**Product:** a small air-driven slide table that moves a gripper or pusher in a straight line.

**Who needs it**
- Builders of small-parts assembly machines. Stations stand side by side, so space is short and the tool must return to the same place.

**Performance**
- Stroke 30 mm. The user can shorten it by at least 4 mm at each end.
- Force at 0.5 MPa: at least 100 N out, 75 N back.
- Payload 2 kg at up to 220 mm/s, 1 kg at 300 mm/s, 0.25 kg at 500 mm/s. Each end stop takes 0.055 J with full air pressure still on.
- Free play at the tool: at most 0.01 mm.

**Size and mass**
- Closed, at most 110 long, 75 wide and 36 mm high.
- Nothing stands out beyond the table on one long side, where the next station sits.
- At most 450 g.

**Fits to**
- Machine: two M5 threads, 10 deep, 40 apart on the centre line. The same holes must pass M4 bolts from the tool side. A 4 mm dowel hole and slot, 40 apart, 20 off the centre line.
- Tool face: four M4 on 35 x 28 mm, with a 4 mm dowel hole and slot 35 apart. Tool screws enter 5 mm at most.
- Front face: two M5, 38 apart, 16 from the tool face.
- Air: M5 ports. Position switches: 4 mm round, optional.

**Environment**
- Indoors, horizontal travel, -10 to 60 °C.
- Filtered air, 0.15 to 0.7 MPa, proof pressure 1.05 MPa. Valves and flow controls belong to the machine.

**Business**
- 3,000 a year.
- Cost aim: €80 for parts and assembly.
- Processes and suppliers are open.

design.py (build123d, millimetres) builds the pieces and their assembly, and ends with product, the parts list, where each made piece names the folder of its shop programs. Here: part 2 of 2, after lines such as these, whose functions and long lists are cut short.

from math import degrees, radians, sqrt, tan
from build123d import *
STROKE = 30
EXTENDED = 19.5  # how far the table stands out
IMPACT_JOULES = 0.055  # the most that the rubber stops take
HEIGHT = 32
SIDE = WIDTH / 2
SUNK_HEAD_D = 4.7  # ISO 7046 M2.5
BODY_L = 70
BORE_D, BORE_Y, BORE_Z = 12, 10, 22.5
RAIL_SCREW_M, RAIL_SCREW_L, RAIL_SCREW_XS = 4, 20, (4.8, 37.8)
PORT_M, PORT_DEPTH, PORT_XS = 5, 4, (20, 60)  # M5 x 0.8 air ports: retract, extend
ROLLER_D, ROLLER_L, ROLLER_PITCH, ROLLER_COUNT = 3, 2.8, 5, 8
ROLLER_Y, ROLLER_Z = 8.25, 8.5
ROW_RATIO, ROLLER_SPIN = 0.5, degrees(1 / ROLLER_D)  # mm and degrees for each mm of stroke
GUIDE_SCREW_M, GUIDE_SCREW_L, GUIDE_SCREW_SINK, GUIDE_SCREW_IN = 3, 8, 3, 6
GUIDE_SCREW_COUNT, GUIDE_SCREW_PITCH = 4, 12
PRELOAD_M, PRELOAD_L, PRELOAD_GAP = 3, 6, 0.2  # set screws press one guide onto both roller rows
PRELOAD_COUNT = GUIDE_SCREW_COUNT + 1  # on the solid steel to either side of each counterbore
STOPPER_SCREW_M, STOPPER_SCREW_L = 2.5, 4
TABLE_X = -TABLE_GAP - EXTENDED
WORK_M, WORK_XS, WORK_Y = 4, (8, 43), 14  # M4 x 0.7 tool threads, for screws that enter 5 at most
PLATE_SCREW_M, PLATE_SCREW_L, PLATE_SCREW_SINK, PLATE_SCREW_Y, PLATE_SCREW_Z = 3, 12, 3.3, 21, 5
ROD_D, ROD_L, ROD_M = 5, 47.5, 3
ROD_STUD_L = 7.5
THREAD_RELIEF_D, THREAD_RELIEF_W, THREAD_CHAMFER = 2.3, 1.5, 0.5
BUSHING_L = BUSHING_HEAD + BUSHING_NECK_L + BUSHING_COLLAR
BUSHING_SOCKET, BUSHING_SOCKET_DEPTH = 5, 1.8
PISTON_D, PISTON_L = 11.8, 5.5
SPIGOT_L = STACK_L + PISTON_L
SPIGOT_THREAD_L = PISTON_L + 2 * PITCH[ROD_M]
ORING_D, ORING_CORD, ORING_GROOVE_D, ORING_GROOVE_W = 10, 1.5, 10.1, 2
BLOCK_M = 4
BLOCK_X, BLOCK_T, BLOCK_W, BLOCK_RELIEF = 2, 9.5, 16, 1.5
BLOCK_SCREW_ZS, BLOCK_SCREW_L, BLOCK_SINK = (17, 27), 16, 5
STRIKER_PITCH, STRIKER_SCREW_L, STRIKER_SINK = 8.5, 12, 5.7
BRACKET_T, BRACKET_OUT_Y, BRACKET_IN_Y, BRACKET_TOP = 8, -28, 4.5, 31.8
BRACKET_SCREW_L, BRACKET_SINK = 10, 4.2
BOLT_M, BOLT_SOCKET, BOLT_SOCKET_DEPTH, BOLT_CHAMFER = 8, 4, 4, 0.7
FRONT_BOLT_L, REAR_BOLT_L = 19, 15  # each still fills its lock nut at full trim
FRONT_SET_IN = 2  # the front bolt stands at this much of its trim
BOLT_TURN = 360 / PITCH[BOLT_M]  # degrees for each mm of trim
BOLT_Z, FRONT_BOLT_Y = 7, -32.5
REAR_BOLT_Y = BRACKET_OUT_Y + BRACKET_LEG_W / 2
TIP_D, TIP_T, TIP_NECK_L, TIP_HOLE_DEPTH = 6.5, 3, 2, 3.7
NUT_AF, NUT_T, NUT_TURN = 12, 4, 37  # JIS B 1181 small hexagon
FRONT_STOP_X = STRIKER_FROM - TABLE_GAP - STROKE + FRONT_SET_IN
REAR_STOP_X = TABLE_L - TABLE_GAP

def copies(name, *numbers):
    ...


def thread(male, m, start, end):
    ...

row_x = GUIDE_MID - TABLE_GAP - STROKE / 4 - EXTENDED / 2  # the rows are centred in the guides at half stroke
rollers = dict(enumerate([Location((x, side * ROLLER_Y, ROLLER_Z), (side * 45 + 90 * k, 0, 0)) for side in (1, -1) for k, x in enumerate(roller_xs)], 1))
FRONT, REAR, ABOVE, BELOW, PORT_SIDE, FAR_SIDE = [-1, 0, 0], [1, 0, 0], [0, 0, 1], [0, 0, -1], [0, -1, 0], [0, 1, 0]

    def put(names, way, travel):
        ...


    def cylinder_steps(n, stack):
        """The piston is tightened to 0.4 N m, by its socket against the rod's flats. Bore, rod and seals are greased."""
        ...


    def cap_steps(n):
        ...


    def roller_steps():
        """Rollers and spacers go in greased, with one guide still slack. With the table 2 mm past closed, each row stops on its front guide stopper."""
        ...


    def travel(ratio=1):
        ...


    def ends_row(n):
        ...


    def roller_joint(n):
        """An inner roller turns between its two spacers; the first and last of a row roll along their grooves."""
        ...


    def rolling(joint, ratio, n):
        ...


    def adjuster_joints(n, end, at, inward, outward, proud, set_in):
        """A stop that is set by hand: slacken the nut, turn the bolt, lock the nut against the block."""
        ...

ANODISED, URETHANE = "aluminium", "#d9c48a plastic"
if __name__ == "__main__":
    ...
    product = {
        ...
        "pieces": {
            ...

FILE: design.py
            "Piston rod": {"folder": "piston_rod", "material": "stainless steel 303", "finish": "stainless steel",
                           "threads": [thread(True, ROD_M, [0, 0, -THREAD_RELIEF_W], [0, 0, -ROD_STUD_L]),
                                       thread(True, ROD_M, [0, 0, ROD_L + SPIGOT_L - SPIGOT_THREAD_L], [0, 0, ROD_L + SPIGOT_L])]},
            "Piston": {"folder": "piston", "material": "aluminium 6061-T6", "finish": "aluminium",
                       "threads": [thread(False, ROD_M, [0, 0, 0], [0, 0, PISTON_L])]},
            "Magnet spacer": {"folder": "magnet_spacer", "material": "aluminium 6061-T6", "finish": "aluminium"},
            "Piston spacer": {"folder": "piston_spacer", "material": "aluminium 6061-T6", "finish": "aluminium"},
            "Rod cover": {"folder": "rod_cover", "material": "aluminium 6061-T6", "finish": ANODISED},
            "Seal support": {"folder": "seal_support", "material": "brass C360", "finish": "nickel"},
            "Head cap": {"folder": "head_cap", "material": "acetal (POM)", "finish": "dark grey plastic"},
            "Floating bushing": {"folder": "floating_bushing", "material": "stainless steel 303", "finish": "stainless steel",
                                 "threads": [thread(False, ROD_M, [0, 0, BUSHING_L], [0, 0, BUSHING_SOCKET_DEPTH])]},
            "Front adjuster bolt": {"folder": "front_adjuster_bolt", "material": "free-cutting steel 11SMnPb30", "finish": "nickel",
                                    "threads": [thread(True, BOLT_M, [0, 0, -FRONT_BOLT_L], [0, 0, 0])]},
            "Rear adjuster bolt": {"folder": "rear_adjuster_bolt", "material": "free-cutting steel 11SMnPb30", "finish": "nickel",
                                   "threads": [thread(True, BOLT_M, [0, 0, -REAR_BOLT_L], [0, 0, 0])]},
            "Adjuster tip": {"folder": "adjuster_tip", "material": "TPU", "finish": URETHANE},
            "Rod bumper": {"folder": "rod_bumper", "material": "TPU", "finish": URETHANE},
            "End bumper": {"folder": "end_bumper", "material": "TPU", "finish": URETHANE},
            "Roller": {"bought": "cylindrical bearing roller 3 x 2.8, 60 HRC, lapped", "material": "bearing steel 100Cr6", "finish": "steel", "grams": 0.15},
            "Magnet": {"bought": "NdFeB ring magnet 11 x 3.1 x 2.5", "material": "NdFeB", "finish": "nickel", "grams": 1.6},
            "Piston seal": {"bought": "waisted pneumatic piston seal 12 x 8 x 1.4, NBR", "material": "rubber NBR", "finish": "black rubber", "grams": 0.1},
            "Rod seal": {"bought": "pneumatic U-cup rod seal 5 x 9 x 3, NBR", "material": "rubber NBR", "finish": "black rubber", "grams": 0.15},
            "O-ring": {"bought": f"ORING {ORING_D}x{ORING_CORD}", "material": "rubber NBR"},
            "Retaining ring": {"bought": "internal circlip DIN 472 13 x 1", "material": "spring steel", "finish": "blackened steel", "grams": 0.4, "flexible": True},
            "Spiral ring": {"bought": "internal two-turn spiral retaining ring 13 x 1, for the DIN 472 groove", "material": "spring steel",
                            "finish": "blackened steel", "grams": 0.4, "flexible": True},
            "Lock nut": {"bought": "thin nut M8x1, 12 across flats, JIS B 1181", "material": "mild steel S235", "finish": "nickel", "grams": 2.3,
                         "threads": [thread(False, BOLT_M, [0, 0, 0], [0, 0, NUT_T])]},
            "Stopper screw": {"bought": "countersunk cross-recess screw ISO 7046 M2.5x4", "material": "stainless steel 304", "finish": "stainless steel", "grams": 0.2,
                              "threads": [thread(True, STOPPER_SCREW_M, [0, 0, (STOPPER_SCREW_M - SUNK_HEAD_D) / 2], [0, 0, -STOPPER_SCREW_L])]},
            "Preload screw": {"bought": f"ISO4026 M{PRELOAD_M}x{PRELOAD_L}"},
            "Rail screw": {"bought": f"ISO4762 M{RAIL_SCREW_M}x{RAIL_SCREW_L}", "finish": "nickel"},
            "Guide screw": {"bought": f"ISO4762 M{GUIDE_SCREW_M}x{GUIDE_SCREW_L}", "finish": "nickel"},
            "Plate screw": {"bought": f"ISO4762 M{PLATE_SCREW_M}x{PLATE_SCREW_L}", "finish": "nickel"},
            "Striker screw": {"bought": f"ISO4762 M{BLOCK_M}x{STRIKER_SCREW_L}", "finish": "nickel"},
            "Block screw": {"bought": f"ISO4762 M{BLOCK_M}x{BLOCK_SCREW_L}", "finish": "nickel"},
            "Bracket screw": {"bought": f"ISO4762 M{BLOCK_M}x{BRACKET_SCREW_L}", "finish": "nickel"},
        },
        "bodies": {
            "body": ["Body-1"],
            "table": ["Table-1", "End plate-1", "End bumper-1", "Striker block-1", "Magnet-1", "Magnet spacer-1", "Piston spacer-1",
                      *[f"{name}-{n}" for n in (1, 2) for name in ("Side guide", "Plate screw", "Striker screw", "Floating bushing",
                                                                   "Piston rod", "Rod bumper", "Piston", "Piston seal")],
                      *copies("Guide screw", *range(1, 2 * GUIDE_SCREW_COUNT + 1)), *copies("Preload screw", *range(1, PRELOAD_COUNT + 1)),
                      *copies("Guide stopper", 1, 2, 3, 4), *copies("Stopper screw", 5, 6, 7, 8)],
            "roller rows": copies("Roller spacer", *range(1, 2 * ROLLER_COUNT - 1)),
            **{f"roller {n}": [f"Roller-{n}"] for n in rollers},
            "front adjuster": ["Front adjuster bolt-1", "Adjuster tip-1"],
            "rear adjuster": ["Rear adjuster bolt-1", "Adjuster tip-2"],
            "front nut": ["Lock nut-1"],
            "rear nut": ["Lock nut-2"],
        },
        "joins": [
            ["End bumper-1", "End plate-1", "snap"],
            ["Adjuster tip-1", "Front adjuster bolt-1", "snap"],
            ["Adjuster tip-2", "Rear adjuster bolt-1", "snap"],
            *[[f"Rod bumper-{n}", f"Piston rod-{n}", "press"] for n in (1, 2)],
            # The circlips are 14.1 across when free, and snap out into their grooves.
            *[[ring, "Body-1", "snap"] for ring in copies("Retaining ring", 1, 2)],
            # Anaerobic adhesive, with activator on stainless, locks these threads. In each piston it also seals the thread against the air.
            *[[f"{name}-{n}", f"Piston rod-{n}", "glue"] for name in ("Piston", "Floating bushing") for n in (1, 2)],
            *[[screw, "Table-1", "glue"] for screw in copies("Plate screw", 1, 2) + copies("Preload screw", *range(1, PRELOAD_COUNT + 1))],
        ],
        # The table runs its whole stroke once the front bolt is screwed back to the start of its trim.
        # The trims list their rated range; nothing stops a bolt from being screwed further, or right out
        "joints": [
            {"name": "stroke", "type": "slide", "on": "body", "moves": "table", "at": [row_x, 0, ROLLER_Z], "axis": FRONT, "range": travel(),
             "after": {"front trim": -FRONT_SET_IN * BOLT_TURN}},
            {"name": "roller travel", "type": "slide", "on": "body", "moves": "roller rows", "at": [row_x, 0, ROLLER_Z], "axis": FRONT, "range": travel(ROW_RATIO)},
            *[roller_joint(n) for n in rollers],
            *adjuster_joints(1, "front", [BLOCK_X, FRONT_BOLT_Y, BOLT_Z], REAR, FRONT, BLOCK_X - FRONT_STOP_X + TIP_T + FRONT_BOLT_L, FRONT_SET_IN),
            *adjuster_joints(2, "rear", [BODY_L + BRACKET_T, REAR_BOLT_Y, BOLT_Z], FRONT, REAR, REAR_STOP_X + TIP_T + REAR_BOLT_L - BODY_L - BRACKET_T, 0),
        ],
        # The set screws preload each roller between a guide and the rail. It rolls, so the rows travel half as far as the table.
        # The rollers of one unit are of one size grade, and each set screw takes 0.025 N m: from about 0.38 MPa the air can still push a row that has crept back into place.
        "couples": [
            rolling("roller travel", ROW_RATIO, 2),
            *[rolling(f"roller {n}.slide", ROW_RATIO, n) for n in rollers if ends_row(n)],
            *[rolling(f"roller {n}.turn" if ends_row(n) else f"roller {n}", ROLLER_SPIN, n) for n in rollers],
        ],
        "stops": [
            {"joint": "stroke", "at": STROKE - EXTENDED, "between": ["Striker block-1", "Adjuster tip-1"]},
            {"joint": "stroke", "at": -EXTENDED, "between": ["Table-1", "Adjuster tip-2"]},
        ],
        # Supply: air at 0.15 to 0.7 MPa from the host's 5/2 valve. The rear port extends (226 mm2), the front port retracts (187 mm2).
        # Thrust is 113 N at 0.5 MPa and 158 N at 0.7 MPa; the pull is 93 N and 131 N. The host's dump valve is the emergency stop.
        # The host's meter-out flow controls set 50 to 500 mm/s, within the stops' 0.055 J: 2 kg up to 220 mm/s, 1 kg to 300, 0.25 kg to 500.
        # That blow and the full thrust squeeze an adjuster's tip by a quarter, with 530 N.
        # There is no electric rail, board or cable: the magnet works switches that the user slides into the C-slots.
        "drives": [{"joint": "stroke", "by": ["Body-1", "Piston-1"], "rated": 113, "peak": 158, "speed": 500, "brake": False}],
        "tools": [{"on": "Table-1", "at": [TABLE_X + sum(WORK_XS) / 2, 0, 0], "payload_kg": 2}],
        "order": [
            {"put": ["Body-1"]},
            *cylinder_steps(1, ["Magnet spacer-1", "Magnet-1"]),
            *cylinder_steps(2, ["Piston spacer-1"]),
            # The guide is built and preloaded on the bench, where a key reaches every guide screw. It goes onto the body, and comes off it, as one.
            {"group": "guide", "steps": [
                {"put": ["Table-1"]}, put(copies("Side guide", 1, 2), ABOVE, 20),
                put(copies("Guide screw", *range(1, 2 * GUIDE_SCREW_COUNT + 1)), ABOVE, 20),
                put(copies("Guide stopper", 1, 2), FRONT, 25), put(copies("Stopper screw", 5, 6), FRONT, 25),
                put(["Centre rail-1"], ABOVE, 20), put(["Rail stopper-1"], FRONT, 25), put(copies("Stopper screw", 1, 2), FRONT, 30),
                *roller_steps(),
                put(copies("Guide stopper", 3, 4), REAR, 35), put(copies("Stopper screw", 7, 8), REAR, 35),
                put(["Rail stopper-2"], REAR, 20), put(copies("Stopper screw", 3, 4), REAR, 20),
                put(copies("Preload screw", *range(1, PRELOAD_COUNT + 1)), FAR_SIDE, 15)]},
            put(["@guide"], BELOW, 25), put(copies("Rail screw", 1, 2), ABOVE, 30),
            # The bushings drop into the plate's slots and turn there. Each is tightened to 0.4 N m, against a key held in its piston through the open rear.
            {"group": "plate", "steps": [{"put": ["End plate-1"]}, put(["End bumper-1"], REAR, 15), put(copies("Floating bushing", 1, 2), ABOVE, 15)]},
            put(["@plate"], FRONT, 25), put(copies("Plate screw", 1, 2), FRONT, 25),
            *cap_steps(1), *cap_steps(2),
            put(["Striker block-1"], PORT_SIDE, 20), put(copies("Striker screw", 1, 2), PORT_SIDE, 25),
            put(["Adjuster block-1"], PORT_SIDE, 25), put(copies("Block screw", 1, 2), PORT_SIDE, 25),
            put(["Rear bracket-1"], REAR, 20), put(copies("Bracket screw", 1, 2, 3, 4), REAR, 20),
            {"group": "front adjuster", "steps": [{"put": ["Front adjuster bolt-1"]}, put(["Adjuster tip-1"], REAR, 10)]},
            put(["@front adjuster"], FRONT, 50), put(["Lock nut-1"], FRONT, 40),
            {"group": "rear adjuster", "steps": [{"put": ["Rear adjuster bolt-1"]}, put(["Adjuster tip-2"], FRONT, 10)]},
            put(["@rear adjuster"], REAR, 20), put(["Lock nut-2"], REAR, 20),
        ],
        "show": [
            {"move": {"stroke": -EXTENDED}, "seconds": 1},
            {"move": {"stroke": STROKE - FRONT_SET_IN - EXTENDED}, "seconds": 1.5},
            {"move": {"stroke": -EXTENDED}, "seconds": 1.5},
            {"move": {"stroke": STROKE - FRONT_SET_IN - EXTENDED}, "seconds": 0.6},
            {"move": {"stroke": -EXTENDED}, "seconds": 0.6},
            {"move": {"stroke": 0}, "seconds": 1},
        ],
        "carries": [{"on": ["Table-1"], "newtons": 20}],
        "stands": False,
        "mounted": ["Body-1"],
        "spec": {
            "grams": 400,
            "size": [None, None, HEIGHT],
            "mates": [["Body-1", "M5"], ["Table-1", "M4"], ["End plate-1", "M5"]],
            "impact_joules": IMPACT_JOULES,
            "loads": [{"in": "Body-1", "bar": 7}, {"joint": "stroke", "newtons": 158},
                      {"on": "Front adjuster bolt-1", "newtons": 530, "way": FRONT}, {"on": "Rear adjuster bolt-1", "newtons": 460, "way": REAR}],
            "flows": [{"of": "air", "bar": 7, "in": [x, 1 - SIDE, BORE_Z], "out": [x, BORE_Y + BORE_D / 2 - 0.6, BORE_Z], "bore": 1} for x in PORT_XS],
        },
    }
